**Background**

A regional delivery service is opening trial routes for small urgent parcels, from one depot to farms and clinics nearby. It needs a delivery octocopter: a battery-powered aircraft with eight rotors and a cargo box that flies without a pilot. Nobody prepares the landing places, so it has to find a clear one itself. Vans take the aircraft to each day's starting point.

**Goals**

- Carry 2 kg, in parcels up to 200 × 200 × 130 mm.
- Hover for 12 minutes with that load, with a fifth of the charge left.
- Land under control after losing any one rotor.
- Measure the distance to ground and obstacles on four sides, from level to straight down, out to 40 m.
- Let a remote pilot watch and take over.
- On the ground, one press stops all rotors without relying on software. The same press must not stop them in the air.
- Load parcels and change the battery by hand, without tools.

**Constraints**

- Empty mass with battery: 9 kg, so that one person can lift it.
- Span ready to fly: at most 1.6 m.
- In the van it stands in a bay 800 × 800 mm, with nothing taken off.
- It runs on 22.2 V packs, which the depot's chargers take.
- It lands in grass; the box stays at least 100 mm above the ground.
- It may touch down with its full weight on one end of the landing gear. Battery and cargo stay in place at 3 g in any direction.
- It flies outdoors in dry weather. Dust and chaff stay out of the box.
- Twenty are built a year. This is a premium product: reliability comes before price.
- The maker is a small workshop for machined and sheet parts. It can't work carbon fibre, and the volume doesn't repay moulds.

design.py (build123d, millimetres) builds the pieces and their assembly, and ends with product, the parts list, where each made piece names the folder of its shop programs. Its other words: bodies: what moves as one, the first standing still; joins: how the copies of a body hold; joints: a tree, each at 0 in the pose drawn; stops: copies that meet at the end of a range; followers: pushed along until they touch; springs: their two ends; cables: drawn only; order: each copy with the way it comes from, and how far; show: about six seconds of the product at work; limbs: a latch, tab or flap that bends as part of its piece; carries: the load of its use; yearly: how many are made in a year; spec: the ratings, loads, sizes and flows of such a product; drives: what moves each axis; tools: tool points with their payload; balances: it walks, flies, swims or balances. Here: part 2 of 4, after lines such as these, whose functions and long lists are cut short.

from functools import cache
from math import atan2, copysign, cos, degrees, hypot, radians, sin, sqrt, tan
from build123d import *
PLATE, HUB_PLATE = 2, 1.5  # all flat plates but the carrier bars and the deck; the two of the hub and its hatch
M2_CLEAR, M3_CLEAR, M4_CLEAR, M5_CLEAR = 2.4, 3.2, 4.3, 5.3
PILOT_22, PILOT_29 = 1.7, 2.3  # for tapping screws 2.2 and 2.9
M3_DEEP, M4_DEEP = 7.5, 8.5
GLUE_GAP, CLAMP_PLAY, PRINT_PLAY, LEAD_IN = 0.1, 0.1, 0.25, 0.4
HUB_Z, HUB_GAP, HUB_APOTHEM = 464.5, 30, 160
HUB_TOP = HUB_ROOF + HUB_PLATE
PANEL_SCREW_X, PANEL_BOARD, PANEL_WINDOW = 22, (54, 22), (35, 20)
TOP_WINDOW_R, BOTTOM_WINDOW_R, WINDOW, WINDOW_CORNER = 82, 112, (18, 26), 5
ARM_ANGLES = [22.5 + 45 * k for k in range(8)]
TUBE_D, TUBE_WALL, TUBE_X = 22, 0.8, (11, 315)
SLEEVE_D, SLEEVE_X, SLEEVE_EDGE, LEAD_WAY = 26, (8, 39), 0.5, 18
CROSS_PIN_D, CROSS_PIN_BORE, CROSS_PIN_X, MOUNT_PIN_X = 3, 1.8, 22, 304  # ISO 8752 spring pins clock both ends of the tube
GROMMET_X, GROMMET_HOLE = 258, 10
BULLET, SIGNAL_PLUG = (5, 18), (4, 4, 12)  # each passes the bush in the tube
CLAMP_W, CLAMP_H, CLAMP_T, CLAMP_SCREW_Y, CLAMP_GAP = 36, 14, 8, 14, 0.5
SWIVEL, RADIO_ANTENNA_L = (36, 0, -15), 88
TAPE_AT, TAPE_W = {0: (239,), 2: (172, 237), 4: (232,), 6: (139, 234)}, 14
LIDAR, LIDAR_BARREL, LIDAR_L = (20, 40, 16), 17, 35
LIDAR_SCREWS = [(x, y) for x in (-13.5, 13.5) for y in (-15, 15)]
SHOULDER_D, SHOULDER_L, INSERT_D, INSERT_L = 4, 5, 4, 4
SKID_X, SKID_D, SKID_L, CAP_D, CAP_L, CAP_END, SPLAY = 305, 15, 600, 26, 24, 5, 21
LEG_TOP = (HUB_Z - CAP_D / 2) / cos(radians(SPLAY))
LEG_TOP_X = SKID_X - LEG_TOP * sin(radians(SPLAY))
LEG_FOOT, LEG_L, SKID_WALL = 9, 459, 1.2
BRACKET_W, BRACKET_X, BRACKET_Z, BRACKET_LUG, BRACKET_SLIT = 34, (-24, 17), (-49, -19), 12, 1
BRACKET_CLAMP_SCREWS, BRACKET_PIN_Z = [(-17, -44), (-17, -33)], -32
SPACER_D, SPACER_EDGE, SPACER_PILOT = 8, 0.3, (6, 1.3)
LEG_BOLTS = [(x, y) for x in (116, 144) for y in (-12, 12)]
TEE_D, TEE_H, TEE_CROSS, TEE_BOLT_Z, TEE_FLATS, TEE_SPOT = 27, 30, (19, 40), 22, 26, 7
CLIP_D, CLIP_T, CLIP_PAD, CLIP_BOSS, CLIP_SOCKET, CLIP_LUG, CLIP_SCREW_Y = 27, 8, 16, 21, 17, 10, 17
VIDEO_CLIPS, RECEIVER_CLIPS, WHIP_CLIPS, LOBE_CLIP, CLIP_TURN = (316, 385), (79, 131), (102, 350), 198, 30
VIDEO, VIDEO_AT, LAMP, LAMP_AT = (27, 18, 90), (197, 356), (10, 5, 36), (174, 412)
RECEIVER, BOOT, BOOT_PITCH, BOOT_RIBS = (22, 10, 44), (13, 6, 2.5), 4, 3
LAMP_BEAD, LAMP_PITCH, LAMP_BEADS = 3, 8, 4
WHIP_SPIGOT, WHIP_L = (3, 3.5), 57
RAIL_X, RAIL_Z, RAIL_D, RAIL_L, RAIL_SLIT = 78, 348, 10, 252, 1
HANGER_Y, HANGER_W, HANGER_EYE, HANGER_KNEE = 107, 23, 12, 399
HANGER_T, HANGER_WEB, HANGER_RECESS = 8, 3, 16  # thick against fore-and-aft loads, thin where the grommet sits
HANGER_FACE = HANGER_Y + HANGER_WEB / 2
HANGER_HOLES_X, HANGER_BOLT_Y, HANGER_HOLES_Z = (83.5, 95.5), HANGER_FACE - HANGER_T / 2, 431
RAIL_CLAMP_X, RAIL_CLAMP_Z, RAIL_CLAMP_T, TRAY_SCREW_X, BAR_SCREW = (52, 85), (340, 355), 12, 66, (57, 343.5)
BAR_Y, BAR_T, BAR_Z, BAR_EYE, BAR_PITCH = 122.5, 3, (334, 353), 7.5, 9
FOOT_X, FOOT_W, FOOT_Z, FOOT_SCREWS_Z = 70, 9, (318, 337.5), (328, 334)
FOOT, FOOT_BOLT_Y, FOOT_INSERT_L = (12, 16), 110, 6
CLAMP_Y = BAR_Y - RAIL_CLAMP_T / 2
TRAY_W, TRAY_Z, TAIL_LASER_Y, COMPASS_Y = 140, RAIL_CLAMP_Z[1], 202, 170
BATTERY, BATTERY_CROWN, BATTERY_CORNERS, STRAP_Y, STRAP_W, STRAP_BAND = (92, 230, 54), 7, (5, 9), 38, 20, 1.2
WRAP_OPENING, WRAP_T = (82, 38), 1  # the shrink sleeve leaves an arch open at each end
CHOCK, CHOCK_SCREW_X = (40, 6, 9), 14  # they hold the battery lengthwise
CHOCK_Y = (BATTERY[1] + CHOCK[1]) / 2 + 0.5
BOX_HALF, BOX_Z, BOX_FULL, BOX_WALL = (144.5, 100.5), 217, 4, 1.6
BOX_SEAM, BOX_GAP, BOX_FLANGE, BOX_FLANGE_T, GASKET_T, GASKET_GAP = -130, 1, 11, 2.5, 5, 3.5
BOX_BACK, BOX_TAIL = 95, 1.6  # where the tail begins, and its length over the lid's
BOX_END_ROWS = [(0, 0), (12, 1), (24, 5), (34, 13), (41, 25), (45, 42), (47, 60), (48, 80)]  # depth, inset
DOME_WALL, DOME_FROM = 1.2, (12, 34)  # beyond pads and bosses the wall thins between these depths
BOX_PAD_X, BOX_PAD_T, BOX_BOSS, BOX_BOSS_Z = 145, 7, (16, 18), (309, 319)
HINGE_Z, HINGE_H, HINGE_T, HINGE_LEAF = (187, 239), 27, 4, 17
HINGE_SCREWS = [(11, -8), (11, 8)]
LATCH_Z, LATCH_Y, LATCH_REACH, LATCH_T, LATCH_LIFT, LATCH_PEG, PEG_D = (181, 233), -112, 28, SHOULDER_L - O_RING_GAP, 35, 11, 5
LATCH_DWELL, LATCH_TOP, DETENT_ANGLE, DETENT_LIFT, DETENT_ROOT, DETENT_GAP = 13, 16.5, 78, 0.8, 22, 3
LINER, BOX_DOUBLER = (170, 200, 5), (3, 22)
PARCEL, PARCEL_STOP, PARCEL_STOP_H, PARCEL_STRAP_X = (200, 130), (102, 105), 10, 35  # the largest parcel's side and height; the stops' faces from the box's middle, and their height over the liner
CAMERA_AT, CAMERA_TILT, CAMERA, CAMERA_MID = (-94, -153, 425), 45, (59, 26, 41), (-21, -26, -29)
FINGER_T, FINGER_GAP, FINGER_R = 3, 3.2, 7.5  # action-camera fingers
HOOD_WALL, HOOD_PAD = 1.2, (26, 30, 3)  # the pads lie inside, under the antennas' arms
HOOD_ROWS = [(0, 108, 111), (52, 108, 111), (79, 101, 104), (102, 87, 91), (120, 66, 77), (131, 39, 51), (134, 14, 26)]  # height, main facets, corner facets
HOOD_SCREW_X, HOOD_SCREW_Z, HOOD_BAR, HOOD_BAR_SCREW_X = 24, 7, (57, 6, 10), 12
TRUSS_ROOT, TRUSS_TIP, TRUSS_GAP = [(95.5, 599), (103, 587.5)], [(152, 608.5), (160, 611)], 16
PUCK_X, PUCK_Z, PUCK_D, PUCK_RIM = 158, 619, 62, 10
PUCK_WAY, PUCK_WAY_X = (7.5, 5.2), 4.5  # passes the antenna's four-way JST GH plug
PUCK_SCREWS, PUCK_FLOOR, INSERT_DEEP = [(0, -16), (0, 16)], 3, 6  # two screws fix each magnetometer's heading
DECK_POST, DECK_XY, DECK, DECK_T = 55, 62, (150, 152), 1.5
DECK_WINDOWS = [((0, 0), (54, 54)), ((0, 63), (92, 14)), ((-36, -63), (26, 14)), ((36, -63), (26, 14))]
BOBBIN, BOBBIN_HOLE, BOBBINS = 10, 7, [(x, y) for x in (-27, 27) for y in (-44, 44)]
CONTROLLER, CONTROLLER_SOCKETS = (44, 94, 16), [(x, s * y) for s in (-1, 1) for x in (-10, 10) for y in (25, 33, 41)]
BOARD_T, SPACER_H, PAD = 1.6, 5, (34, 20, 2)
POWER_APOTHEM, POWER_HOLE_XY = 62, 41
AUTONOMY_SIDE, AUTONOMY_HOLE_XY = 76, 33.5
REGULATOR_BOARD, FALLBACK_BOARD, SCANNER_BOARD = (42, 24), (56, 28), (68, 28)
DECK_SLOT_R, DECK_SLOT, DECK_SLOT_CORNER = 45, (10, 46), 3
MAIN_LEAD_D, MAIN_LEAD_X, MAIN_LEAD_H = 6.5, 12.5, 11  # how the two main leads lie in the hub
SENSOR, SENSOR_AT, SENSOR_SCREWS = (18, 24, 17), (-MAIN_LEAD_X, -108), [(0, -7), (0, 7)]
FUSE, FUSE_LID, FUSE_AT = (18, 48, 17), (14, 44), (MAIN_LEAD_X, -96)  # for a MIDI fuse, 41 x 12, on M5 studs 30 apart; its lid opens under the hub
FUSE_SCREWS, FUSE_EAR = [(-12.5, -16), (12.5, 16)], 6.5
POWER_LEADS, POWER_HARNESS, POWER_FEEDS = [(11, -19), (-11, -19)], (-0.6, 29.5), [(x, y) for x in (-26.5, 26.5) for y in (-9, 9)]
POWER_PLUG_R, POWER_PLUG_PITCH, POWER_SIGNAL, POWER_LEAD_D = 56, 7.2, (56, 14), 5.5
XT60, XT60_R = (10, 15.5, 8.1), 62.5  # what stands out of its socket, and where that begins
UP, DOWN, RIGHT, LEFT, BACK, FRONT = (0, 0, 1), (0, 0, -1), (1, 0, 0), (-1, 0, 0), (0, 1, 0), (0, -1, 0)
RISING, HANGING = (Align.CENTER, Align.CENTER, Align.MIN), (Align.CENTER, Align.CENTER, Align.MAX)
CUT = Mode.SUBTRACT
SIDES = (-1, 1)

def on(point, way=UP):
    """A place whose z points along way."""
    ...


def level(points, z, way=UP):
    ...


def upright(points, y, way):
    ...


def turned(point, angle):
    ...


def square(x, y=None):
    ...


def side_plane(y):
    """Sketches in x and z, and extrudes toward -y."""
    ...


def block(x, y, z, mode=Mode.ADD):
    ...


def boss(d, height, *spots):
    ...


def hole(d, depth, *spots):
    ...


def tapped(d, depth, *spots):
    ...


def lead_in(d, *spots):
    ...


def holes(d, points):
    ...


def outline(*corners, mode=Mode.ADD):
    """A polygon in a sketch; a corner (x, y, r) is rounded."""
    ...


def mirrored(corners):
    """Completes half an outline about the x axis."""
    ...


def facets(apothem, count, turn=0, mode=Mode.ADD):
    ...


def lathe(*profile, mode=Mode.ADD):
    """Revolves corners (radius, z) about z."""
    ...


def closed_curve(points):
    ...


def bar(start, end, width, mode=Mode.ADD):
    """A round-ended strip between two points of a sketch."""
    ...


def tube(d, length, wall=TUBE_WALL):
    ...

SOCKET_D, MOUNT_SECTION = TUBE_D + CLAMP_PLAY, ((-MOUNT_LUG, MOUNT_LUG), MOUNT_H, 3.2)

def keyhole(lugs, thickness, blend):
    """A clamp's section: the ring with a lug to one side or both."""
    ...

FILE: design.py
@cache
def make_rangefinder():
    """Looks along z."""
    barrels = [(0, s * (LIDAR[1] - LIDAR_BARREL) / 2) for s in SIDES]
    with BuildPart() as part:
        with BuildSketch():
            RectangleRounded(*LIDAR[:2], 4)
        extrude(amount=LIDAR[2])
        with BuildSketch():
            for start, end in zip(LIDAR_SCREWS[:2], LIDAR_SCREWS[2:]):
                bar(start, end, 6)
            holes(M2_CLEAR, LIDAR_SCREWS)
        extrude(amount=2)
        boss(LIDAR_BARREL, LIDAR_L - LIDAR[2], *level(barrels, LIDAR[2]))
        block((-3, 3), (-4, 4), (LIDAR[2], LIDAR_L - 3))
        hole(LIDAR_BARREL - 4, 3, *level(barrels, LIDAR_L))
    return part.part


@cache
def make_lens():
    with BuildPart() as part:
        lathe((0, 0), (LIDAR_BARREL / 2 - 2, 0), (LIDAR_BARREL / 2 - 2, 1), (3, 1.8, 8), (0, 1.8))
    return part.part


# ---------------------------------------------------------------- legs
BRACKET_BOLTS = [Rot(0, SPLAY, 0) * Pos(x - LEG_TOP_X, y, 0) for x, y in LEG_BOLTS]
BRACKET_FLOOR, LEG_PIN_Z = LEG_FOOT + LEG_L - LEG_TOP, LEG_TOP + BRACKET_PIN_Z
BRACKET_BORE, BRACKET_SECTION = 19, ((BRACKET_X[0] + 2, 0), BRACKET_LUG, 4.5)
BRACKET_SAW, BRACKET_SAW_AT = 63, (-33, -42)  # the slit opens the side of the screws only


def on_leg(s):
    """x and z in the product of the right leg's axis, s up from the skid."""
    return SKID_X - s * sin(radians(SPLAY)), CAP_D / 2 + s * cos(radians(SPLAY))


@cache
def make_leg_bracket():
    """The origin is where the leg's axis meets the hub."""
    (near, far), (low, neck), slope = BRACKET_X, BRACKET_Z, tan(radians(SPLAY))
    with BuildPart() as part:
        with BuildSketch(Plane.XZ):
            outline((near, neck), (far, neck), (far, -far * slope), (near, -near * slope))
        extrude(amount=BRACKET_W / 2, both=True)
        with BuildSketch(Plane.XY.offset(low)):
            add(keyhole(*BRACKET_SECTION))
        extrude(amount=neck - low)
        hole(SOCKET_D, BRACKET_FLOOR - low, on((0, 0, low), DOWN))
        lead_in(SOCKET_D, on((0, 0, low), DOWN))
        hole(BRACKET_BORE, far - low, on((0, 0, low), DOWN))
        with BuildSketch(Plane.XZ):
            bar(BRACKET_SAW_AT, (BRACKET_SAW_AT[0], low - BRACKET_SAW / 2), BRACKET_SAW)
        extrude(amount=BRACKET_SLIT / 2, both=True, mode=CUT)
        hole(CROSS_PIN_D, 2 * SLEEVE_D, on((0, SLEEVE_D, BRACKET_PIN_Z), BACK))
        hole(3, BRACKET_LUG, *upright(BRACKET_CLAMP_SCREWS, -BRACKET_LUG / 2, FRONT))
        hole(M3_CLEAR, BRACKET_LUG / 2, *upright(BRACKET_CLAMP_SCREWS, -BRACKET_LUG / 2, FRONT))
        tapped(4, M4_DEEP, *BRACKET_BOLTS)
    return part.part


@cache
def make_leg_spacer():
    """Round the bolts of legs and hangers, which so load both hub plates; its pilot stands in the bottom one."""
    r, bore, edge, (pilot, depth) = SPACER_D / 2, M4_CLEAR / 2, SPACER_EDGE, SPACER_PILOT
    with BuildPart() as part:
        lathe((bore, -depth), (pilot / 2 - edge, -depth), (pilot / 2, edge - depth), (pilot / 2, 0), (r, 0), (r, HUB_GAP - edge), (r - edge, HUB_GAP), (bore, HUB_GAP))
    return part.part


@cache
def make_leg_tube():
    with BuildPart() as part:
        tube(TUBE_D, LEG_L)
        hole(M3_CLEAR, 2 * TUBE_D, on((0, TUBE_D, TEE_BOLT_Z - LEG_FOOT), BACK))
        hole(CROSS_PIN_D, 2 * TUBE_D, on((0, TUBE_D, LEG_PIN_Z - LEG_FOOT), BACK))
    return part.part


@cache
def make_skid_tube():
    with BuildPart() as part:
        tube(SKID_D, SKID_L, SKID_WALL)
    return part.part


@cache
def tee_section(top):
    """Round the skid, widening to the leg's sleeve, and on up to top."""
    r, x = TEE_CROSS[0] / 2, TEE_D / 2
    touch = turned((r, 0), degrees(atan2(LEG_FOOT, x) - atan2(sqrt(x**2 + LEG_FOOT**2 - r**2), r)))
    side = [touch, (x, LEG_FOOT)] + [(x, top)] * (top > LEG_FOOT)
    with BuildSketch() as shape:
        with BuildLine():
            Polyline(*side, *[(-u, v) for u, v in reversed(side)])
            ThreePointArc((-touch[0], touch[1]), (0, -r), touch)
        make_face()
    return shape.sketch


@cache
def make_skid_tee():
    length, seats = TEE_CROSS[1], [on((0, s * TEE_D / 2, TEE_BOLT_Z), (0, s, 0)) for s in SIDES]
    with BuildPart() as part:
        extrude(Plane.XZ * tee_section(LEG_FOOT), length / 2, both=True)
        boss(TEE_D, TEE_H - LEG_FOOT, on((0, 0, LEG_FOOT)))
        hole(TUBE_D + GLUE_GAP, TEE_H - LEG_FOOT, on((0, 0, TEE_H)))
        lead_in(TUBE_D + GLUE_GAP, on((0, 0, TEE_H)))
        hole(SKID_D + GLUE_GAP, length, on((0, length / 2, 0), BACK))
        lead_in(SKID_D + GLUE_GAP, on((0, length / 2, 0), BACK))
        hole(TEE_SPOT, (TEE_D - TEE_FLATS) / 2, *seats)
        hole(M3_CLEAR, TEE_D, seats[0])
    return part.part


@cache
def make_skid_cap():
    r = CAP_D / 2
    with BuildPart() as part:
        lathe((0, 0.5), (r - 6, 0.5), (r - 5.5, 0), (r - 2, 0, 2), (r - 2, 6), (r, 7, 1), (r, 13, 2), (r - 3, 16), (r - 3, CAP_L), (SKID_D / 2 - 0.25, CAP_L), (SKID_D / 2 - 0.25, CAP_END), (0, CAP_END))
    return part.part


@cache
def make_leg_clip():
    """A slit ring with a pad in front for a plate, and an antenna socket at each side."""
    with BuildPart() as part:
        with BuildSketch():
            Circle(CLIP_D / 2)
            RectangleRounded(2 * CLIP_BOSS, CLIP_T, 2)
            outline((-4, 0), (-4, -CLIP_PAD), (4, -CLIP_PAD), (4, 0))
            outline((-CLIP_LUG / 2 - 2, 0), (CLIP_LUG / 2 - 2, 0), (CLIP_LUG / 2 - 2, CLIP_SCREW_Y + 4, 1), (-CLIP_LUG / 2 - 2, CLIP_SCREW_Y + 4, 1))
            Circle(TUBE_D / 2, mode=CUT)
            outline((-0.6, 0), (0.6, 0), (0.6, CLIP_D), (-0.6, CLIP_D), mode=CUT)
            holes(WHIP_SPIGOT[0] + 0.2, [(s * CLIP_SOCKET, 0) for s in SIDES])
        extrude(amount=CLIP_T / 2, both=True)
        hole(WHIP_SPIGOT[0] + 0.2, 4, on((CLIP_BOSS, 0, 0), RIGHT), on((-CLIP_BOSS, 0, 0), LEFT))
        hole(PILOT_22, 5.5, on((0, -CLIP_PAD, 0), FRONT))
        hole(PILOT_29, CLIP_LUG, on((CLIP_LUG / 2 - 2, CLIP_SCREW_Y, 0), RIGHT))
        hole(M3_CLEAR, CLIP_LUG / 2 - 2, on((CLIP_LUG / 2 - 2, CLIP_SCREW_Y, 0), RIGHT))
    return part.part


VIDEO_SCREWS = [(x - VIDEO_AT[0], z - VIDEO_AT[1]) for x, z in map(on_leg, VIDEO_CLIPS)]


@cache
def make_video_plate():
    """The origin is the transmitter's middle, and x points outward."""
    (low_x, low_z), (high_x, high_z) = VIDEO_SCREWS
    w, lamp_x, lamp_top = VIDEO[0] / 2 - 1, LAMP_AT[0] - VIDEO_AT[0], LAMP_AT[1] - VIDEO_AT[1] + LAMP[2] / 2
    with BuildPart() as part:
        with BuildSketch():
            outline((low_x - 4, low_z - 4, 2), (w, low_z - 4, 2), (w, 44, 2), (lamp_x + 6, 44, 2), (lamp_x + 6, lamp_top, 2), (lamp_x - 6, lamp_top, 2), (lamp_x - 6, high_z + 4, 2), (high_x - 4, high_z + 4, 2), (high_x - 4, high_z - 4, 2), (-w - 6, high_z - 4, 3), (-w, -8, 3), (-w, low_z + 8))
            holes(M2_CLEAR, VIDEO_SCREWS)
        extrude(amount=PLATE)
    return part.part


BOOT_Y, BOOT_L = (BOOT[1] - RECEIVER[1]) / 2 + 1, BOOT_RIBS * BOOT_PITCH + 1
RECEIVER_SCREWS = [(0, s * (RECEIVER_CLIPS[1] - RECEIVER_CLIPS[0]) / 2) for s in SIDES]


@cache
def make_receiver_plate():
    with BuildPart() as part:
        with BuildSketch():
            end = RECEIVER_SCREWS[1][1] + 4
            outline(*mirrored([(-11, end - 10, 2), (-5, end, 2), (5, end, 2), (11, end - 10, 2)]))
            holes(M2_CLEAR, RECEIVER_SCREWS)
        extrude(amount=PLATE)
    return part.part


def cased(size, radius):
    """A unit in a plain case, standing on z = 0."""
    with BuildPart() as part:
        Box(*size, align=RISING)
        fillet(part.edges().filter_by(Axis.Z), radius)
    return part.part


@cache
def make_receiver():
    w, d, h = RECEIVER
    with BuildPart() as part:
        add(cased(RECEIVER, 2))
        screws = upright([(x, h / 2 + z) for x, z in square(w / 2 - 3.5, h / 2 - 4)], -d / 2, FRONT)
        boss(3.5, 0.8, *screws)
        hole(1.5, 0.8, *[spot * Pos(0, 0, 0.8) for spot in screws])
        with Locations((0, BOOT_Y, h)):  # the ribbed boot of its lead
            add(cased((BOOT[0] / 2, BOOT[1] - 1.5, BOOT_L), 2))
            for k in range(BOOT_RIBS):
                with Locations((0, 0, (k + 1) * BOOT_PITCH - BOOT[2])):
                    add(cased((BOOT[0] - 2 * k, *BOOT[1:]), 2))
    return part.part


@cache
def make_position_lamp():
    """Its diodes stand on the side of -x."""
    with BuildPart() as part:
        add(cased(LAMP, 1.5))
        with Locations(on((-LAMP[0] / 2, 0, LAMP[2] / 2), LEFT)), GridLocations(0, LAMP_PITCH, 1, LAMP_BEADS):
            Cylinder(LAMP_BEAD / 2, LAMP_BEAD)
    return part.part


@cache
def make_video_transmitter():
    with BuildPart() as part:
        add(cased(VIDEO, 3))
        with BuildSketch(*[Plane.XY.offset(z) for z in (24, 59)]):
            RectangleRounded(VIDEO[0] + 1.6, VIDEO[1] + 0.8, 3)
        extrude(amount=2.5)
        block((-VIDEO[0], VIDEO[0]), (VIDEO[1] / 2, VIDEO[1]), (0, VIDEO[2]), CUT)
    return part.part


def whip_rod(length):
    return [(0, 0), (2.6, 0), (2.6, 4), (0.7, 10), (0.7, length - 14), (1.4, length - 14), (1.4, length), (0, length)]


@cache
def make_whip_antenna():
    with BuildPart() as part:
        lathe(*whip_rod(WHIP_L))
        boss(*WHIP_SPIGOT, on((0, 0, 0), DOWN))
    return part.part


@cache
def make_angled_antenna():
    with BuildPart() as part:
        boss(*WHIP_SPIGOT, on((0, 0, 0), DOWN))
        boss(5, 4, on((0, 0, 0)))
        boss(2.2, WHIP_L + 6, Pos(0, 0, 2.5) * Rot(0, SPLAY, 0))
    return part.part


@cache
def make_lobed_antenna():
    with BuildPart() as part:
        boss(*WHIP_SPIGOT, on((0, 0, 0), DOWN))
        boss(6, 5, on((0, 0, 0)))
        with Locations((7, 0, 12)), PolarLocations(4.5, 4):
            Cylinder(5.5, 17)
        fillet(part.edges().group_by(Axis.Z)[-1], 3)
    return part.part


# ---------------------------------------------------------------- carrier
HANGER_DROP = HUB_Z - RAIL_Z
HANGER_BOLTS_X = [x - RAIL_X for x in HANGER_HOLES_X]


@cache
def make_right_hanger():
    """The origin is in the middle of the rail's grommet; +y points to the hub's middle."""
    knee, eye, inner = HANGER_KNEE - RAIL_Z, HANGER_EYE / 2 + 4, HANGER_T - HANGER_WEB / 2
    with BuildPart() as part:
        with BuildSketch(side_plane(inner)) as web:
            outline((0, 0), turned((eye, 0), -14), (HANGER_W, knee, 10), (HANGER_W, HANGER_DROP), (0, HANGER_DROP))
            Circle(eye)
            fillet(web.vertices().sort_by_distance((0, eye, 0))[0], 3.5)
            Circle(HANGER_EYE / 2, mode=CUT)
            outline((4, 12, 1.7), (17, knee - 8, 1.7), (4, knee - 8, 1.7), mode=CUT)
            holes(9, [(HANGER_W / 2, knee)])
            with Locations((HANGER_W / 2, knee + 17)):
                RectangleRounded(12, 18, 2, mode=CUT)
            holes(M3_CLEAR, [(x, HANGER_HOLES_Z - RAIL_Z) for x in HANGER_BOLTS_X])
            for x in HANGER_BOLTS_X:
                bar((x, 91), (x, 101), 5, CUT)
        extrude(amount=HANGER_T)
        hole(HANGER_RECESS, HANGER_T - HANGER_WEB, on((0, inner, 0), BACK))
        tapped(4, M4_DEEP, *level([(x, HANGER_Y - HANGER_BOLT_Y) for x in HANGER_BOLTS_X], HANGER_DROP))
    return part.part


@cache
def make_left_hanger():
    with BuildPart() as part:
        add(make_right_hanger())
        mirror(about=Plane.YZ, mode=Mode.REPLACE)
    return part.part


@cache
def make_rail():
    with BuildPart() as part:
        tube(RAIL_D, RAIL_L)
    return part.part


@cache
def make_rail_grommet():
    bore, groove, t = RAIL_D / 2, HANGER_EYE / 2, HANGER_WEB / 2
    with BuildPart() as part:
        lathe(*mirrored([(bore, t + 2), (groove + 1.5, t + 2, 1), (groove + 1.5, t), (groove, t)]))
    return part.part


@cache
def make_rail_clamp():
    """The origin is on the rail's axis. The tray's screw draws the slit shut."""
    x, z = [v - RAIL_X for v in RAIL_CLAMP_X], [v - RAIL_Z for v in RAIL_CLAMP_Z]
    with BuildPart() as part:
        with BuildSketch(Plane.XZ):
            outline((x[0], z[0]), (x[1], z[0], 5), (x[1], z[1], 5), (x[0], z[1]))
            Circle(RAIL_D / 2, mode=CUT)
            holes(3, [(BAR_SCREW[0] - RAIL_X, BAR_SCREW[1] - RAIL_Z)])
        extrude(amount=RAIL_CLAMP_T / 2, both=True)
        block((x[0], 0), (-RAIL_CLAMP_T, RAIL_CLAMP_T), (0, RAIL_SLIT), CUT)
        hole(3, z[1] - z[0], on((TRAY_SCREW_X - RAIL_X, 0, z[1])))
        hole(M3_CLEAR, z[1], on((TRAY_SCREW_X - RAIL_X, 0, z[1])))
    return part.part


TAIL_LASER_SCREWS = [(y, TAIL_LASER_Y + x) for x, y in LIDAR_SCREWS]
COMPASS_SCREWS = [(s * CLAMP_SCREW_Y, COMPASS_Y) for s in SIDES]
CHOCK_SCREWS = square(CHOCK_SCREW_X, CHOCK_Y)


@cache
def make_battery_tray():
    x, y, tail = TRAY_W / 2, BAR_Y, TAIL_LASER_Y + 18
    with BuildPart() as part:
        with BuildSketch():
            half = [(x, -y, 3), (x, y, 3), (26, y, 12), (20, tail, 4)]
            outline(*half, *[(-u, v, r) for u, v, r in reversed(half)])
            holes(M3_CLEAR, square(TRAY_SCREW_X, CLAMP_Y) + COMPASS_SCREWS)
            holes(M2_CLEAR, TAIL_LASER_SCREWS + CHOCK_SCREWS)
            with Locations(*square(BATTERY[0] / 2 + 1.5, STRAP_Y)):
                SlotOverall(STRAP_W + 4, 3, rotation=90, mode=CUT)
            with Locations((0, -85), (0, 0), (0, 85)):
                RectangleRounded(60, 40, 10, mode=CUT)
            bar((0, 137), (0, 146), 16, CUT)
        extrude(amount=PLATE)
    return part.part


@cache
def make_battery_chock():
    with BuildPart() as part:
        Box(*CHOCK, align=RISING)
        chamfer(part.edges().group_by(Axis.Z)[-1], 1.5)
        hole(PILOT_22, 6, *level([(s * CHOCK_SCREW_X, 0) for s in SIDES], 0, DOWN))
    return part.part


@cache
def make_carrier_bar():
    """x and y of the sketch are the product's x and its height over the rails."""
    low, high, foot = BAR_Z[0] - RAIL_Z, BAR_Z[1] - RAIL_Z, FOOT_Z[0] + 0.5 - RAIL_Z
    near, far = FOOT_X - FOOT_W / 2, FOOT_X + FOOT_W / 2
    with BuildPart() as part:
        with BuildSketch():
            half = [(near, low, 1.5), (near, foot), (far, foot), (far, -9, 1.5), (RAIL_X, -BAR_EYE), (RAIL_X, high)]
            outline(*half, *[(-c[0], *c[1:]) for c in reversed(half)])
            with Locations((-RAIL_X, 0), (RAIL_X, 0)):
                Circle(BAR_EYE)
            holes(RAIL_D + 0.1, [(-RAIL_X, 0), (RAIL_X, 0)])
            holes(M3_CLEAR, [(s * x, z - RAIL_Z) for s in SIDES for x, z in [BAR_SCREW, *[(FOOT_X, z) for z in FOOT_SCREWS_Z]]])
            holes(2.5, [(BAR_PITCH * k, low + 4.5) for k in range(-5, 6)] + [(s * BAR_PITCH * k, high - 5.5) for s in SIDES for k in range(2, 6)])
            with Locations((0, high - 5.5)):
                RectangleRounded(16, 6, 1.5, mode=CUT)
        extrude(amount=BAR_T)
    return part.part


@cache
def make_box_foot():
    """Is screwed down on the box from above; the bar is screwed to its front, y = 0."""
    (width, depth), height = FOOT, FOOT_Z[1] - FOOT_Z[0]
    with BuildPart() as part:
        block((-width / 2, width / 2), (0, depth), (0, height))
        tapped(3, M3_DEEP, *upright([(0, z - FOOT_Z[0]) for z in FOOT_SCREWS_Z], 0, FRONT))
        hole(M3_CLEAR, height, on((0, BAR_Y - FOOT_BOLT_Y, height)))
    return part.part


def arch(width, low, high, crown, corners):
    """A section with upright sides and a crowned top; corners: the radii below and above."""
    x, side = width / 2, high - crown
    with BuildSketch() as shape:
        with BuildLine():
            Polyline((-x, side), (-x, low), (x, low), (x, side))
            ThreePointArc((x, side), (0, high), (-x, side))
        make_face()
        for height, radius in zip((low, side), corners):
            fillet([v for v in shape.vertices() if abs(v.Y - height) < 1e-4], radius)
    return shape.sketch


@cache
def make_battery():
    (width, length, height), (across, high) = BATTERY, WRAP_OPENING
    with BuildPart() as part:
        extrude(Plane.XZ * arch(width, 0, height, BATTERY_CROWN, BATTERY_CORNERS), length / 2, both=True)
        fillet([e for f in part.faces().filter_by(Plane.XZ) for e in f.edges()], 4)
        low = (width - across) / 2
        for s in SIDES:
            extrude(side_plane(s * length / 2) * arch(across, low, low + high, high / 2, (3, 8)), WRAP_T, dir=(0, -s, 0), mode=CUT)
    return part.part


@cache
def make_battery_strap():
    width, _, top = BATTERY
    inside = arch(width, -PLATE, top, BATTERY_CROWN, (0.01, BATTERY_CORNERS[1]))
    with BuildPart() as part:
        with BuildSketch(Plane.XZ):
            add(inside)
            offset(amount=STRAP_BAND)
            add(inside, mode=CUT)
        extrude(amount=STRAP_W / 2, both=True)
        with BuildSketch(Plane.XY.offset(top)):
            with Locations((-8, 0)):
                RectangleRounded(20, STRAP_W + 4, 4)
        extrude(amount=STRAP_BAND + 3)
    return part.part


# ---------------------------------------------------------------- cargo box
BODY_RIM, LID_RIM = BOX_SEAM + BOX_GAP / 2, BOX_SEAM - BOX_GAP / 2
GASKET_SEAT = LID_RIM + GASKET_GAP  # the gasket is squeezed by 30%
FOOT_HOLES = square(FOOT_X, FOOT_BOLT_Y)
BOX_SIDE = (BOX_PAD_X - BOX_PAD_T, BOX_PAD_X)


def box_curve(inset):
    """The box's full, rounded section, drawn in by inset."""
    a, b = (v - inset for v in BOX_HALF)
    points = []
    for k in range(32):
        c, s = turned((1, 0), 360 * k / 32 - 90)
        r = (abs(c) ** BOX_FULL + abs(s) ** BOX_FULL) ** (-1 / BOX_FULL)
        points.append((a * r * c, b * r * s))
    with BuildSketch() as shape:
        with BuildLine():
            closed_curve(points)
        make_face()
    return shape.sketch


def box_shell(rim, straight, way, stretch=1):
    """A cup from its rim at y = rim, straight to y = straight, and domed beyond."""
    for mode in (Mode.ADD, CUT):
        sections = []
        for k, (depth, inset) in enumerate(BOX_END_ROWS):
            thinned = min(max((depth - DOME_FROM[0]) / (DOME_FROM[1] - DOME_FROM[0]), 0), 1)
            wall = BOX_WALL + thinned * (DOME_WALL - BOX_WALL) if mode == CUT else 0
            before, after = BOX_END_ROWS[max(k - 1, 0)], BOX_END_ROWS[min(k + 1, len(BOX_END_ROWS) - 1)]
            lean = atan2(after[1] - before[1], stretch * (after[0] - before[0])) if k else 0
            sections.append(side_plane(straight + way * (stretch * depth - wall * sin(lean))) * box_curve(inset + wall * cos(lean)))
        with BuildPart() as cup:
            loft(sections)
            if straight != rim:
                extrude(sections[0], abs(straight - rim), dir=(0, -way, 0))
        add(cup.part, mode=mode)


def box_ring(y, width, length):
    """A band inside the shell, from y along y."""
    with BuildSketch(side_plane(y)) as ring:
        add(box_curve(BOX_WALL / 2))
        add(box_curve(width), mode=CUT)
    extrude(ring.sketch, abs(length), dir=(0, copysign(1, length), 0))


def hinge_spots(way):
    return [on((-BOX_PAD_X, BOX_SEAM + way * y, z + dz - BOX_Z), LEFT) for z in HINGE_Z for y, dz in HINGE_SCREWS]


def box_pads(start, way, latch_reach):
    for z in HINGE_Z:
        block([-x for x in BOX_SIDE], (start, BOX_SEAM + way * HINGE_LEAF), (z - BOX_Z - HINGE_H / 2, z - BOX_Z + HINGE_H / 2))
    hole(PILOT_22, 6, *hinge_spots(way))
    for z in LATCH_Z:
        block(BOX_SIDE, (start, BOX_SEAM + way * latch_reach), (z - BOX_Z - 7, z - BOX_Z + 18))


@cache
def make_box_body():
    """z = 0 is its middle."""
    with BuildPart() as part:
        box_shell(BODY_RIM, BOX_BACK, 1, BOX_TAIL)
        box_ring(GASKET_SEAT, BOX_FLANGE, BOX_FLANGE_T)
        box_ring(GASKET_SEAT + BOX_FLANGE_T, *BOX_DOUBLER)
        box_pads(GASKET_SEAT + 0.5, 1, 27)
        hole(INSERT_D, 6, *[on((BOX_PAD_X, LATCH_Y, z - BOX_Z), RIGHT) for z in LATCH_Z])
        boss(PEG_D, 3, *[on((BOX_PAD_X, LATCH_Y, z - BOX_Z + LATCH_PEG), RIGHT) for z in LATCH_Z])
        with Locations(*[(x, y, BOX_BOSS_Z[0] - BOX_Z) for x, y in square(FOOT_X, BAR_Y - BOX_BOSS[1] / 2)]):
            Box(*BOX_BOSS, BOX_BOSS_Z[1] - BOX_BOSS_Z[0], align=RISING)
            with Locations((0, 0, FOOT_Z[0] - BOX_BOSS_Z[0])):  # a channel clocks each foot
                Box(FOOT[0] + 2 * PRINT_PLAY, BOX_BOSS[1], FOOT[0], align=RISING, mode=CUT)
        hole(INSERT_D, FOOT_INSERT_L + 1, *level(FOOT_HOLES, FOOT_Z[0] - BOX_Z))
        for x in (-70, 0, 70):  # ribs carry the floor
            block((x - 1, x + 1), (GASKET_SEAT + 5, BOX_BACK - 2), (box_bottom(x) + BOX_WALL / 2, BOX_FLOOR))
        top, slot = PARCEL_SEAT + PARCEL_STOP_H, [PARCEL_STRAP_X + s * (STRAP_W / 2 + 2) for s in SIDES]
        end = slot[1] + 8
        for s in SIDES:  # stops round the parcel; its straps pass under those at the ends
            faces = [s * v for v in PARCEL_STOP]
            block(faces, (-40, 40), (box_bottom(PARCEL_STOP[1]) + BOX_WALL / 4, top))
            block((-end, end), faces, (STRAP_ROOF, top))
            for x in ((-end, -slot[1]), (-slot[0], slot[0]), (slot[1], end)):
                block(x, faces, (box_bottom(max(x, key=abs)) + BOX_WALL / 2, BOX_FLOOR))
    return part.part


def box_bottom(x):
    return -BOX_HALF[1] * (1 - abs(x / BOX_HALF[0]) ** BOX_FULL) ** (1 / BOX_FULL)


BOX_FLOOR = -BOX_HALF[1] + 8
PARCEL_SEAT, STRAP_ROOF = BOX_FLOOR + LINER[2], BOX_FLOOR - 1


@cache
def make_box_lid():
    with BuildPart() as part:
        box_shell(LID_RIM, LID_RIM, -1)
        box_ring(LID_RIM, BOX_FLANGE, -BOX_FLANGE_T)
        box_pads(LID_RIM - 1.5, -1, 16)
        hole(INSERT_D, 6, *[on((BOX_PAD_X, LATCH_Y - LATCH_REACH, z - BOX_Z), RIGHT) for z in LATCH_Z])
    return part.part


GASKET_INSETS = (BOX_WALL + 0.6, BOX_FLANGE - 0.8)


@cache
def make_box_gasket():
    with BuildPart() as part:
        with BuildSketch():
            add(box_curve(GASKET_INSETS[0]))
            add(box_curve(GASKET_INSETS[1]), mode=CUT)
        extrude(amount=GASKET_T)
    return part.part


@cache
def make_box_liner():
    with BuildPart() as part:
        with BuildSketch():
            RectangleRounded(*LINER[:2], 10)
        extrude(amount=LINER[2])
    return part.part


@cache
def make_parcel_strap():
    """In the box's frame, closed round the largest parcel; its buckle is near the mouth."""
    (side, height), end = PARCEL, PARCEL_STOP[1]
    bend, top = PARCEL_SEAT + PARCEL_STOP_H, PARCEL_SEAT + height
    with BuildSketch() as inside:
        outline((-end, STRAP_ROOF), (end, STRAP_ROOF), (end, bend), (side / 2, top), (-side / 2, top), (-end, bend))
    with BuildPart() as part:
        with BuildSketch(Plane.YZ):
            add(inside.sketch)
            offset(amount=STRAP_BAND)
            add(inside.sketch, mode=CUT)
        extrude(amount=STRAP_W / 2, both=True)
        with BuildSketch(Plane.XY.offset(top)):
            with Locations((0, 15 - side / 2)):
                RectangleRounded(STRAP_W + 4, 20, 4)
        extrude(amount=STRAP_BAND + 3)
    return part.part


def make_hinge_leaf(way):
    """About the pin, which is upright; the leaves lie on the side of +x."""
    with BuildPart() as part:
        block((0, HINGE_T), (way * 3.3, way * HINGE_LEAF), (-HINGE_H / 2, HINGE_H / 2))
        for low, high in [(-HINGE_H / 2, -5.1), (5.1, HINGE_H / 2)] if way > 0 else [(-5, 5)]:
            boss(6, high - low, on((0, 0, low)))
            block((0, 3), (0, way * 4), (low, high))
        if way > 0:
            boss(2.9, HINGE_H, on((0, 0, -HINGE_H / 2)))
        else:
            hole(3, HINGE_H, on((0, 0, HINGE_H / 2)))
        spots = [on((0, way * y, z), LEFT) for y, z in HINGE_SCREWS]
        hole(M2_CLEAR, HINGE_T, *spots)
        hole(4.6, 2, *spots)
    return part.part

@cache
def make_latch_hook():
    """About its pivot, x toward the stud. The flared mouth draws the lid in; the last 6 of the slot are an arc about the pivot, so the lid's pull can't lift it.
    The top edge is a tongue, whose nose snaps over the box's peg and keeps the hook shut or open."""
    dwell, slot = turned((LATCH_REACH + SHOULDER_D / 2, 0), -LATCH_DWELL), (PEG_D + 0.2) / 2
    relief, tip = LATCH_PEG + slot - DETENT_GAP / 2, DETENT_GAP - slot
    with BuildPart() as part:
        with BuildSketch():
            outline((-9, -7, 4), (LATCH_REACH - 6, -12), (LATCH_REACH + 9, -12, 2), (LATCH_REACH + 9, LATCH_TOP, 5), (-9, LATCH_TOP, 4))
            with BuildLine(mode=Mode.PRIVATE):
                stud_way, peg_way = CenterArc((0, 0), LATCH_REACH, 2, -LATCH_LIFT), CenterArc((0, 0), LATCH_PEG, 90, -LATCH_LIFT)
            SlotArc(stud_way, SHOULDER_D + 0.1, mode=CUT)
            outline((dwell[0] - 2, dwell[1]), dwell, (LATCH_REACH + 1.5, -13), (LATCH_REACH - 3, -13), mode=CUT)
            SlotArc(peg_way, 2 * slot, mode=CUT)
            bar((0, relief), (DETENT_ROOT, relief), DETENT_GAP, CUT)
            with Locations(turned((LATCH_PEG + PEG_D - DETENT_LIFT, 0), DETENT_ANGLE)):
                Circle(PEG_D / 2)
            outline((-slot, LATCH_PEG), (tip, LATCH_PEG), (tip, LATCH_TOP), (DETENT_ROOT, LATCH_TOP), (DETENT_ROOT, LATCH_TOP + slot), (-slot, LATCH_TOP + slot), mode=CUT)
            Circle(SHOULDER_D / 2 + 0.05, mode=CUT)
        extrude(amount=LATCH_T)
    return part.part


# ---------------------------------------------------------------- cameras
FINGER_STEP = FINGER_T + FINGER_GAP
CAMERA_SEAT = -HANGER_FACE - CAMERA_AT[1]
CAMERA_SCREWS = [(-x - CAMERA_AT[0], HANGER_HOLES_Z - CAMERA_AT[2]) for x in HANGER_HOLES_X]
CAMERA_SPAN = FINGER_STEP + FINGER_T / 2


@cache
def make_camera_bracket():
    with BuildPart() as part:
        with BuildSketch(*[Plane.YZ.offset(k * FINGER_STEP) for k in (-1, 0, 1)]):
            Circle(FINGER_R)
            outline((0, -FINGER_R), (12, -FINGER_R), (12, 14), (0, FINGER_R))
        extrude(amount=FINGER_T / 2, both=True)
        block((-CAMERA_SPAN, CAMERA_SPAN), (10, CAMERA_SEAT - 8), (-2, 16))
        block((-CAMERA_SPAN, 15), (CAMERA_SEAT - 9, CAMERA_SEAT), (-2, 16))
        boss(14, 5, on((CAMERA_SPAN, 0, 0), RIGHT))
        with BuildSketch(Plane.YZ.offset(CAMERA_SPAN)):
            RegularPolygon(4 + PRINT_PLAY, 6, major_radius=False)  # ISO 4032 M5
        extrude(amount=5, mode=CUT)
        hole(M5_CLEAR, 4 * CAMERA_SPAN, on((2 * CAMERA_SPAN, 0, 0), RIGHT))
        hole(PILOT_29, 8, *upright(CAMERA_SCREWS, CAMERA_SEAT, BACK))
    return part.part


@cache
def make_camera_frame():
    """The camera looks along -y; it slides in from the front, past the barb of a tongue."""
    (w, d, h), (x, y, z), wall, tongue, barb = CAMERA, CAMERA_MID, 2, 12, 0.8
    side, front = x - w / 2 - PRINT_PLAY, y - d / 2 - PRINT_PLAY
    with BuildPart() as part:
        with BuildSketch(*[Plane.YZ.offset(s * FINGER_STEP / 2) for s in SIDES]):
            bar((0, 0), (y + d / 2 - 6, z + h / 2 - 4), 2 * FINGER_R)
            Circle(M5_CLEAR / 2, mode=CUT)
        extrude(amount=FINGER_T / 2, both=True)
        with BuildSketch(side_plane(y + d / 2 + wall)):
            with Locations((x, z)):
                RectangleRounded(w + 2 * (wall + PRINT_PLAY), h + 2 * (wall + PRINT_PLAY), 4)
        extrude(amount=d + wall)
        with BuildSketch(side_plane(y + d / 2)):
            with Locations((x, z)):
                RectangleRounded(w + 2 * PRINT_PLAY, h + 2 * PRINT_PLAY, 2)
        extrude(amount=d, mode=CUT)
        block((x - 20, x + 20), (y - d, y + 8), (z - h, z + h), CUT)
        block((x - 22, x + 8), (y, y + d), (z - 14, z + 12), CUT)
        block((x, x + w), (y - 4, y + 4), (z - 10, z + 10), CUT)
        block((side - wall, side), (front, y + 6), (z - tongue / 2 - 1, z + tongue / 2 + 1), CUT)
        with BuildSketch(Plane.XY.offset(z)):
            tip = x - w / 2 + barb
            outline((side - wall, y + 6), (side - wall, front - 3), (side - 0.5, front - 3), (tip, front - 0.6), (tip, front), (side, front), (side, y + 6))
        extrude(amount=tongue / 2, both=True)
    return part.part


@cache
def make_camera():
    w, d, h = CAMERA
    with BuildPart() as part:
        with BuildSketch(Plane.XZ):
            RectangleRounded(w, h, 2)
        extrude(amount=d / 2, both=True)
        boss(18, 6, on((11, -d / 2, 7), FRONT))
        hole(13, 2, on((11, -d / 2 - 6, 7), FRONT))
        boss(9, 0.8, on((-15, -4, h / 2)), on((-18, -d / 2, 8), FRONT))
        boss(6, 0.8, on((-7, -7, h / 2)))
        hole(1.5, 1, on((-7, -d / 2, 11), FRONT))
    return part.part


@cache
def make_thumb_screw():
    with BuildPart() as part:
        lathe((0, -20), (2.5, -20), (2.5, 0), (4.5, 0), (4.5, 4), (3, 8), (3, 20), (5, 30), (5, 43), (0, 43))
        with BuildSketch(Plane.XZ, Plane.YZ):
            outline((-3, 20), (3, 20), (8.5, 34, 3), (8.5, 43, 2), (-8.5, 43, 2), (-8.5, 34, 3))
        extrude(amount=2, both=True)
    return part.part


@cache
def make_pilot_camera():
    """Behind the right hanger, from the rail's axis; it looks forward past the hanger's edge."""
    z = HANGER_HOLES_Z - RAIL_Z
    with BuildPart() as part:
        block((1, HANGER_W + 1), (0, 10), (z - 28, z + 5))
        block((HANGER_W + 1, 39), (0, 22), (z - 30, z - 4))
        boss(12, 6, on((HANGER_W + 9, 0, z - 17), FRONT))
        hole(8, 1, on((HANGER_W + 9, -6, z - 17), FRONT))
        hole(3, 9, *upright([(x, z) for x in HANGER_BOLTS_X], 0, FRONT))
    return part.part


# ---------------------------------------------------------------- hood and satellite antennas
(LOW_Z, LOW_R), (HIGH_Z, HIGH_R) = (row[:2] for row in HOOD_ROWS[2:4])
ROOT_LEAN = degrees(atan2(LOW_R - HIGH_R, HIGH_Z - LOW_Z))
ROOT_SEAT = Pos((LOW_R + HIGH_R) / 2, 0, HUB_TOP + (LOW_Z + HIGH_Z) / 2) * Rot(0, 90 - ROOT_LEAN, 0)
ROOT_SCREWS = [(-2, -4), (-2, 4)]
HOOD_SCREWS = [Rot(0, 0, 90 * k) * on((s * HOOD_SCREW_X, -HOOD_ROWS[0][1], HOOD_SCREW_Z), FRONT) for k in range(4) for s in SIDES]
PUCK_CLIPS = (-90, 30, 150)


def hood_body(wall):
    """Two faceted bodies, a sixteenth of a turn apart, cut each other's corners."""
    with BuildPart() as part:
        for column, turn, mode in ((1, 0, Mode.ADD), (2, 22.5, Mode.INTERSECT)):
            sections = []
            for k, row in enumerate(HOOD_ROWS):
                leans = [atan2(a[column] - b[column], b[0] - a[0]) for a, b in zip(HOOD_ROWS, HOOD_ROWS[1:])]
                below, above = leans[max(k - 1, 0)], leans[k] if k < len(leans) else radians(90)
                depth = wall / cos((above - below) / 2)
                with BuildSketch(Plane.XY.offset(row[0] - depth * sin((above + below) / 2))) as ring:
                    facets(row[column] - depth * cos((above + below) / 2), 8, turn)
                sections.append(ring.sketch)
            loft(sections, ruled=True, mode=mode)
    return part.part


@cache
def make_hood():
    with BuildPart() as part:
        add(hood_body(0))
        add(hood_body(HOOD_WALL), mode=CUT)
        hole(M3_CLEAR, 3, *HOOD_SCREWS)
        for turn in (0, 180):
            seat = Rot(0, 0, turn) * Pos(0, 0, -HUB_TOP) * ROOT_SEAT
            with Locations(seat * Pos(0, 0, -HOOD_PAD[2])):
                Box(*HOOD_PAD[:2], HOOD_PAD[2] - HOOD_WALL / 2, align=RISING)
            hole(M2_CLEAR, HOOD_PAD[2], *[seat * spot for spot in level(ROOT_SCREWS, 0)])
            with Locations(seat * Pos(PUCK_WAY_X, 0, 0)):
                Box(*PUCK_WAY, 3 * HOOD_PAD[2], mode=CUT)
    return part.part


@cache
def make_hood_bar():
    with BuildPart() as part:
        Box(*HOOD_BAR, align=RISING)
        hole(3, HOOD_BAR[1], *upright([(s * HOOD_SCREW_X, HOOD_SCREW_Z) for s in SIDES], -HOOD_BAR[1] / 2, FRONT))
        hole(3, HOOD_BAR[2], *level([(s * HOOD_BAR_SCREW_X, 0) for s in SIDES], 0, DOWN))
    return part.part


@cache
def make_truss_root():
    """Sits on a facet of the hood; z is that facet's normal."""
    with BuildPart() as part:
        Box(24, TRUSS_GAP, 10, align=RISING)
        fillet(part.edges().filter_by(Axis.Y).group_by(Axis.Z)[-1], 3)
        hole(PILOT_22, TRUSS_GAP, *[ROOT_SEAT.inverse() * spot for spot in upright(TRUSS_ROOT, TRUSS_GAP / 2, BACK)])
        hole(PILOT_22, 7, *level(ROOT_SCREWS, 0, DOWN))
        with Locations((PUCK_WAY_X, 0, 0)):
            Box(*PUCK_WAY, 10, align=RISING, mode=CUT)
    return part.part


TRUSS_HOLES = [(x - PUCK_X, z - PUCK_Z) for x, z in TRUSS_ROOT + TRUSS_TIP]


@cache
def make_truss():
    """The origin is under the antenna's middle."""
    with BuildPart() as part:
        with BuildSketch():
            outline((-68, -17.5, 1.5), (6, -3.5, 2), (6, -10.5, 3), (-31, -22, 20), (-56.5, -36, 2))
            outline((-58, -18.2, 1.5), (-33, -13.5, 1.5), (-34, -20.5, 1.5), (-52, -29.5, 1.5), mode=CUT)
            outline((-28.5, -12.7, 1.5), (-6, -8.6, 1.3), (-28.5, -18.2, 1.5), mode=CUT)
            holes(M2_CLEAR, TRUSS_HOLES)
            holes(2, [(-31, -16.5)])
        extrude(amount=PLATE)
    return part.part


@cache
def make_right_antenna_cradle():
    r, barb = PUCK_D / 2 + PRINT_PLAY, PUCK_D / 2 - 0.8
    with BuildPart() as part:
        lathe((0, -PUCK_FLOOR), (20, -PUCK_FLOOR), (r + 1.5, -1.6), (r + 1.5, 0), (0, 0))
        with BuildSketch(Plane.XZ):
            outline((-10, -2), (-10, -15, 3), (6, -11, 3), (6, -2))
            holes(PILOT_22, TRUSS_HOLES[2:])
        extrude(amount=TRUSS_GAP / 2, both=True)
        for angle in PUCK_CLIPS:
            with BuildSketch(Plane.XZ.rotated((0, 0, angle))):
                outline((r - 1, -1.6), (r + 1.7, -1.6), (r + 1.2, PUCK_RIM + 4), (r + 0.2, PUCK_RIM + 4), (barb, PUCK_RIM + 0.8), (barb, PUCK_RIM + 0.2), (r, PUCK_RIM + 0.2), (r, 0), (r - 1, 0))
            extrude(amount=4, both=True)
        hole(8, 4, on((12, 0, 0)))
        hole(M3_CLEAR, PUCK_FLOOR, *level(PUCK_SCREWS, 0))
    return part.part


@cache
def make_left_antenna_cradle():
    with BuildPart() as part:
        add(make_right_antenna_cradle())
        mirror(about=Plane.XZ, mode=Mode.REPLACE)
    return part.part


@cache
def make_satellite_antenna():
    r = PUCK_D / 2
    with BuildPart() as part:
        lathe((0, 0), (r, 0), (r, 4), (r - 0.4, 4.4), (r, 4.8), (r, PUCK_RIM), (r - 2, PUCK_RIM), (12, PUCK_RIM + 3, 60), (0, PUCK_RIM + 3))
        hole(3, INSERT_DEEP, *level(PUCK_SCREWS, 0, DOWN))
    return part.part


# ---------------------------------------------------------------- avionics, all
@cache
def make_deck():
    """Aluminium, to spread the regulators' heat, which reaches it through their pads."""
    with BuildPart() as part:
        with BuildSketch():
            RectangleRounded(*DECK, 12)
            holes(M3_CLEAR, square(DECK_XY) + square(AUTONOMY_HOLE_XY))
            for middle, size in DECK_WINDOWS:
                with Locations(middle):
                    RectangleRounded(*size, WINDOW_CORNER, mode=CUT)
            with PolarLocations(DECK_SLOT_R, 4):
                RectangleRounded(*DECK_SLOT, DECK_SLOT_CORNER, mode=CUT)
        extrude(amount=DECK_T)
    return part.part


@cache
def make_damped_tray():
    with BuildPart() as part:
        with BuildSketch():
            x, y = BOBBINS[-1]
            RectangleRounded(2 * (x + BOBBIN_HOLE), 2 * (y + BOBBIN_HOLE), BOBBIN_HOLE)
            holes(BOBBIN_HOLE, BOBBINS)
            holes(24, [(0, -24), (0, 24)])
        extrude(amount=PLATE)
    return part.part


@cache
def make_flight_controller():
    with BuildPart() as part:
        add(cased(CONTROLLER, 5))
        with Locations((0, 0, CONTROLLER[2])):
            add(cased((38, 38, 17), 4))
        with Locations(*level(CONTROLLER_SOCKETS, CONTROLLER[2])):
            Box(12, 4.5, 5, align=HANGING, mode=CUT)
    return part.part


@cache
def make_fuse_holder():
    with BuildPart() as part:
        add(cased(FUSE, 3))
        with Locations((0, 0, -HUB_PLATE)):
            add(cased((*FUSE_LID, HUB_PLATE), 2.2))
        with BuildSketch():
            for x, y in FUSE_SCREWS:
                bar((0, y), (x, y), FUSE_EAR)
        extrude(amount=INSERT_DEEP)
        hole(3, INSERT_DEEP, *level(FUSE_SCREWS, 0, DOWN))
    return part.part


@cache
def make_current_sensor():
    with BuildPart() as part:
        add(cased(SENSOR, 2))
        hole(3, INSERT_DEEP, *level(SENSOR_SCREWS, 0, DOWN))
    return part.part


@cache
def make_bobbin():
    """A thin-walled ball that buttons into hatch and tray. On four of them the flight controller swings at 25 Hz, far under the rotors' 88 to 125."""
    neck, collar, bore, low, high = BOBBIN_HOLE / 2, 4.7, 2.5, -HUB_PLATE, BOBBIN + PLATE
    with BuildPart() as part:
        lathe((bore, low - 1.2), (neck, low - 1.2), (collar, low - 0.4), (collar, low), (neck, low), (neck, 0), (collar, 0), (7, BOBBIN / 2, 4), (collar, BOBBIN), (neck, BOBBIN), (neck, high),
              (collar, high), (collar, high + 0.4), (neck, high + 1.2), (bore, high + 1.2), (bore, BOBBIN - 0.8), (collar - 0.5, BOBBIN - 0.8), (6.1, BOBBIN / 2, 3.2), (collar - 0.5, 0.8), (bore, 0.8))
    return part.part


@cache
def make_board_pad():
    with BuildPart() as part:
        with BuildSketch():
            RectangleRounded(*PAD[:2], 2)
        extrude(amount=PAD[2])
    return part.part


def plain_board(size, screws=()):
    with BuildPart() as part:
        with BuildSketch():
            RectangleRounded(*size, 2)
            if screws:
                holes(M3_CLEAR, screws)
        extrude(amount=BOARD_T)
    return part.part


@cache
def make_power_board():
    with BuildPart() as part:
        with BuildSketch():
            facets(POWER_APOTHEM, 8, ARM_ANGLES[0])
            holes(M3_CLEAR, square(POWER_HOLE_XY))
            holes(POWER_LEAD_D, POWER_LEADS)
        extrude(amount=BOARD_T)
    return part.part


@cache
def make_autonomy_board():
    return plain_board((AUTONOMY_SIDE, AUTONOMY_SIDE), square(AUTONOMY_HOLE_XY))


@cache
def make_regulator_board():
    return plain_board(REGULATOR_BOARD)


@cache
def make_fallback_board():
    return plain_board(FALLBACK_BOARD)


@cache
def make_scanner_board():
    return plain_board(SCANNER_BOARD)


PANEL_CORNERS = mirrored([(-PANEL_BOARD[0] / 2, 3), (-19, PANEL_BOARD[1] / 2), (19, PANEL_BOARD[1] / 2), (PANEL_BOARD[0] / 2, 3)])


@cache
def make_panel_board():
    with BuildPart() as part:
        with BuildSketch():
            outline(*PANEL_CORNERS)
            holes(M3_CLEAR, [(s * PANEL_SCREW_X, 0) for s in SIDES])
        extrude(amount=BOARD_T)
    return part.part


# ---------------------------------------------------------------- units under the arms, plugs and standard parts
CLAMP_SCREWS = [(0, s * CLAMP_SCREW_Y) for s in SIDES]


@cache
def make_compass():
    with BuildPart() as part:
        with Locations((0, 0, -9)):
            add(cased((18, CLAMP_W, 9), 3))
        hole(3, 8, *level(CLAMP_SCREWS, 0))
    return part.part


@cache
def make_telemetry_radio():
    """Hangs from z = 0 by its saddle; the antenna swivels in the fork at its front."""
    x, _, z = SWIVEL
    with BuildPart() as part:
        block((-CLAMP_T / 2, CLAMP_T / 2), (-CLAMP_W / 2, CLAMP_W / 2), (-10, 0))
        with Locations((0, 0, z - 8)):
            add(cased((54, 28, 16), 3))
        block((26, x + 4), (-4.5, 4.5), (z - 4, z + 4.5))
        block((x - 2.5, x + 4), (-1.6, 1.6), (z - 4, z + 2.5), CUT)
        hole(2, 9, on((x, 4.5, z), BACK))
        hole(3, 8, *level(CLAMP_SCREWS, 0))
    return part.part


@cache
def make_radio_antenna():
    """Along z from its swivel."""
    with BuildPart() as part:
        lathe((0, 7), (4.2, 7), (4.2, 30), (3.6, 32), (3.2, RADIO_ANTENNA_L, 2.5), (0, RADIO_ANTENNA_L))
        with BuildSketch(Plane.XZ):
            bar((0, 0), (0, 7), 5)
        extrude(amount=1.5, both=True)
        boss(1.95, 9, on((0, -4.5, 0), BACK))
    return part.part


BUS_D = 4.5


@cache
def make_cable_tape():
    r, t, drop = TUBE_D / 2, 0.3, TUBE_D / 2 + BUS_D / 2
    with BuildPart() as part:
        with BuildSketch(Plane.YZ):
            for grow, mode in ((t, Mode.ADD), (0, CUT)):
                with BuildSketch(mode=Mode.PRIVATE) as loop:
                    lean = degrees(atan2(r - BUS_D / 2, sqrt(drop**2 - (r - BUS_D / 2) ** 2)))
                    Circle(r + grow)
                    with Locations((0, -drop)):
                        Circle(BUS_D / 2 + 0.2 + grow)
                    (u, v), (p, q) = turned((r + grow, 0), -lean), turned((BUS_D / 2 + 0.2 + grow, 0), -lean)
                    outline((u, v), (-u, v), (-p, q - drop), (p, q - drop))
                add(loop.sketch, mode=mode)
        extrude(amount=TAPE_W / 2, both=True)
    return part.part


PLUG_L, ARM_LEAD_D, SIGNAL_LEAD_D = 30, 2.8, 1.4
CUP = 0.4  # of a plug's length: how far each lead runs into it


def solder_cups(d, length):
    hole(d, CUP * length, on((0, 0, length)), on((0, 0, 0), DOWN))


@cache
def make_battery_plug():
    with BuildPart() as part:
        lathe((0, 0), (4.2, 0), (6, 4), (6, 14), (5.5, 15), (6, 16), (6, PLUG_L - 4), (4.2, PLUG_L), (0, PLUG_L))
        solder_cups(MAIN_LEAD_D, PLUG_L)
    return part.part


@cache
def make_bullet_plug():
    r, length = BULLET[0] / 2, BULLET[1]
    with BuildPart() as part:
        lathe((0, 0), (r - 0.8, 0), (r, 2), (r, length - 2), (r - 0.8, length), (0, length))
        solder_cups(ARM_LEAD_D, length)
    return part.part


@cache
def make_signal_plug():
    with BuildPart() as part:
        add(cased(SIGNAL_PLUG, 0.5))
        solder_cups(SIGNAL_LEAD_D, SIGNAL_PLUG[2])
    return part.part


@cache
def make_arm_plug():
    """The grip of an XT60; two chamfered edges key it."""
    with BuildPart() as part:
        Box(*XT60, align=(Align.MIN, Align.CENTER, Align.MIN))
        chamfer(part.edges().filter_by(Axis.X).group_by(Axis.Y)[0], 2.5)
    return part.part


def hexagon(across, height, z=0, mode=Mode.ADD):
    with BuildSketch(Plane.XY.offset(z)) as shape:
        RegularPolygon(across / 2, 6, major_radius=False)
    extrude(shape.sketch, height, mode=mode)


def make_screw(kind, d, length):
    head, high, key = {("ISO7380", 3): (5.7, 1.65, 2), ("ISO4762", 3): (5.5, 3, 2.5), ("ISO4762", 4): (7, 4, 3), ("ISO4762", 2): (3.8, 2, 1.5), ("TAPPING", 2.2): (4.2, 1.8, 1.3), ("TAPPING", 2.9): (5.5, 2.4, 1.7)}[kind, d]
    crown = {"ISO7380": (0.3, 1.4), "ISO4762": (high - 0.3, head / 2 - 0.3), "TAPPING": (high / 2, head / 3)}[kind]
    tip = (0.2, 0.8 * d) if kind == "TAPPING" else (0.38 * d, 0.12 * d)
    with BuildPart() as part:
        lathe((0, -length), (tip[0], -length), (d / 2, tip[1] - length), (d / 2, 0), (head / 2, 0), (head / 2, crown[0]), (crown[1], high), (0, high))
        hexagon(key, high * 0.6, high * 0.4, CUT)
    return part.part


def make_shoulder_screw(d, length, thread, thread_length, head=None):
    r, (across, high) = d / 2 - 0.02, head or (d + 3, 2.3)
    with BuildPart() as part:
        lathe((0, -length - thread_length), (thread / 2, -length - thread_length), (thread / 2, -length), (r - 0.1, -length), (r, 0.3 - length), (r, 0), (across / 2, 0), (across / 2, high - 0.3), (across / 2 - 0.3, high), (0, high))
        hexagon(2.5, 1.5, high - 1.5, CUT)
    return part.part


def make_set_screw(d, length):
    with BuildPart() as part:
        lathe((0, -length), (d / 2 - 0.45, -length), (d / 2, 0.5 - length), (d / 2, 0), (0, 0))
        hexagon(d / 2, 2, -2, CUT)
    return part.part


def make_nut(d, across, height, collar=0):
    with BuildPart() as part:
        hexagon(across, height)
        if collar:
            boss(across - 0.4, collar, on((0, 0, height)))
        hole(d, height + collar, on((0, 0, height + collar)))
    return part.part


def make_ring(outside, bore, height, align=RISING):
    with BuildPart() as part:
        Cylinder(outside / 2, height, align=align)
        if bore:
            Cylinder(bore / 2, height, align=align, mode=CUT)
    return part.part


def make_o_ring(bore, cord):
    with BuildPart() as part:
        Torus((bore + cord) / 2, cord / 2)
    return part.part


def make_standoff(length, stud=0):
    with BuildPart() as part:
        Cylinder(2.5, length, align=RISING)
        hole(3, M3_DEEP, on((0, 0, 0), DOWN))
        if stud:
            boss(3, stud, on((0, 0, length)))
        else:
            hole(3, M3_DEEP, on((0, 0, length)))
    return part.part


def make_edge_grommet(size, radius, plate):
    with BuildPart() as part:
        for grow, z, height, mode in ((1.5, -1, 1, Mode.ADD), (0, 0, plate, Mode.ADD), (1.5, plate, 1, Mode.ADD), (-0.7, -1, plate + 2, CUT)):
            with BuildSketch(Plane.XY.offset(z)):
                RectangleRounded(size[0] + 2 * grow, size[1] + 2 * grow, radius + grow)
            extrude(amount=height, mode=mode)
    return part.part


@cache
def make_tube_grommet():
    with BuildPart() as part:
        lathe((4, -3), (GROMMET_HOLE / 2 - 0.2, -3), (GROMMET_HOLE / 2 + 0.2, -2.5), (GROMMET_HOLE / 2 + 0.2, 0), (6.5, 0), (6.5, 1.5, 0.7), (4, 1.5))
    return part.part


# ---------------------------------------------------------------- putting it together
# Every screw that ends in metal without a lock nut, and each lock knob, goes in with medium threadlocker
# "glue" is epoxy at the tubes; under light electronic units, pads, gasket and liner it is double-sided tape
PLACES, BODIES = {}, {"frame": []}
JOINS, JOINTS, STOPS, DRIVES, SPRINGS, CABLES, LIMBS, FOLLOWERS = [], [], [], [], [], [], [], []


def numbers(vector):
    return [round(v, 4) for v in vector]
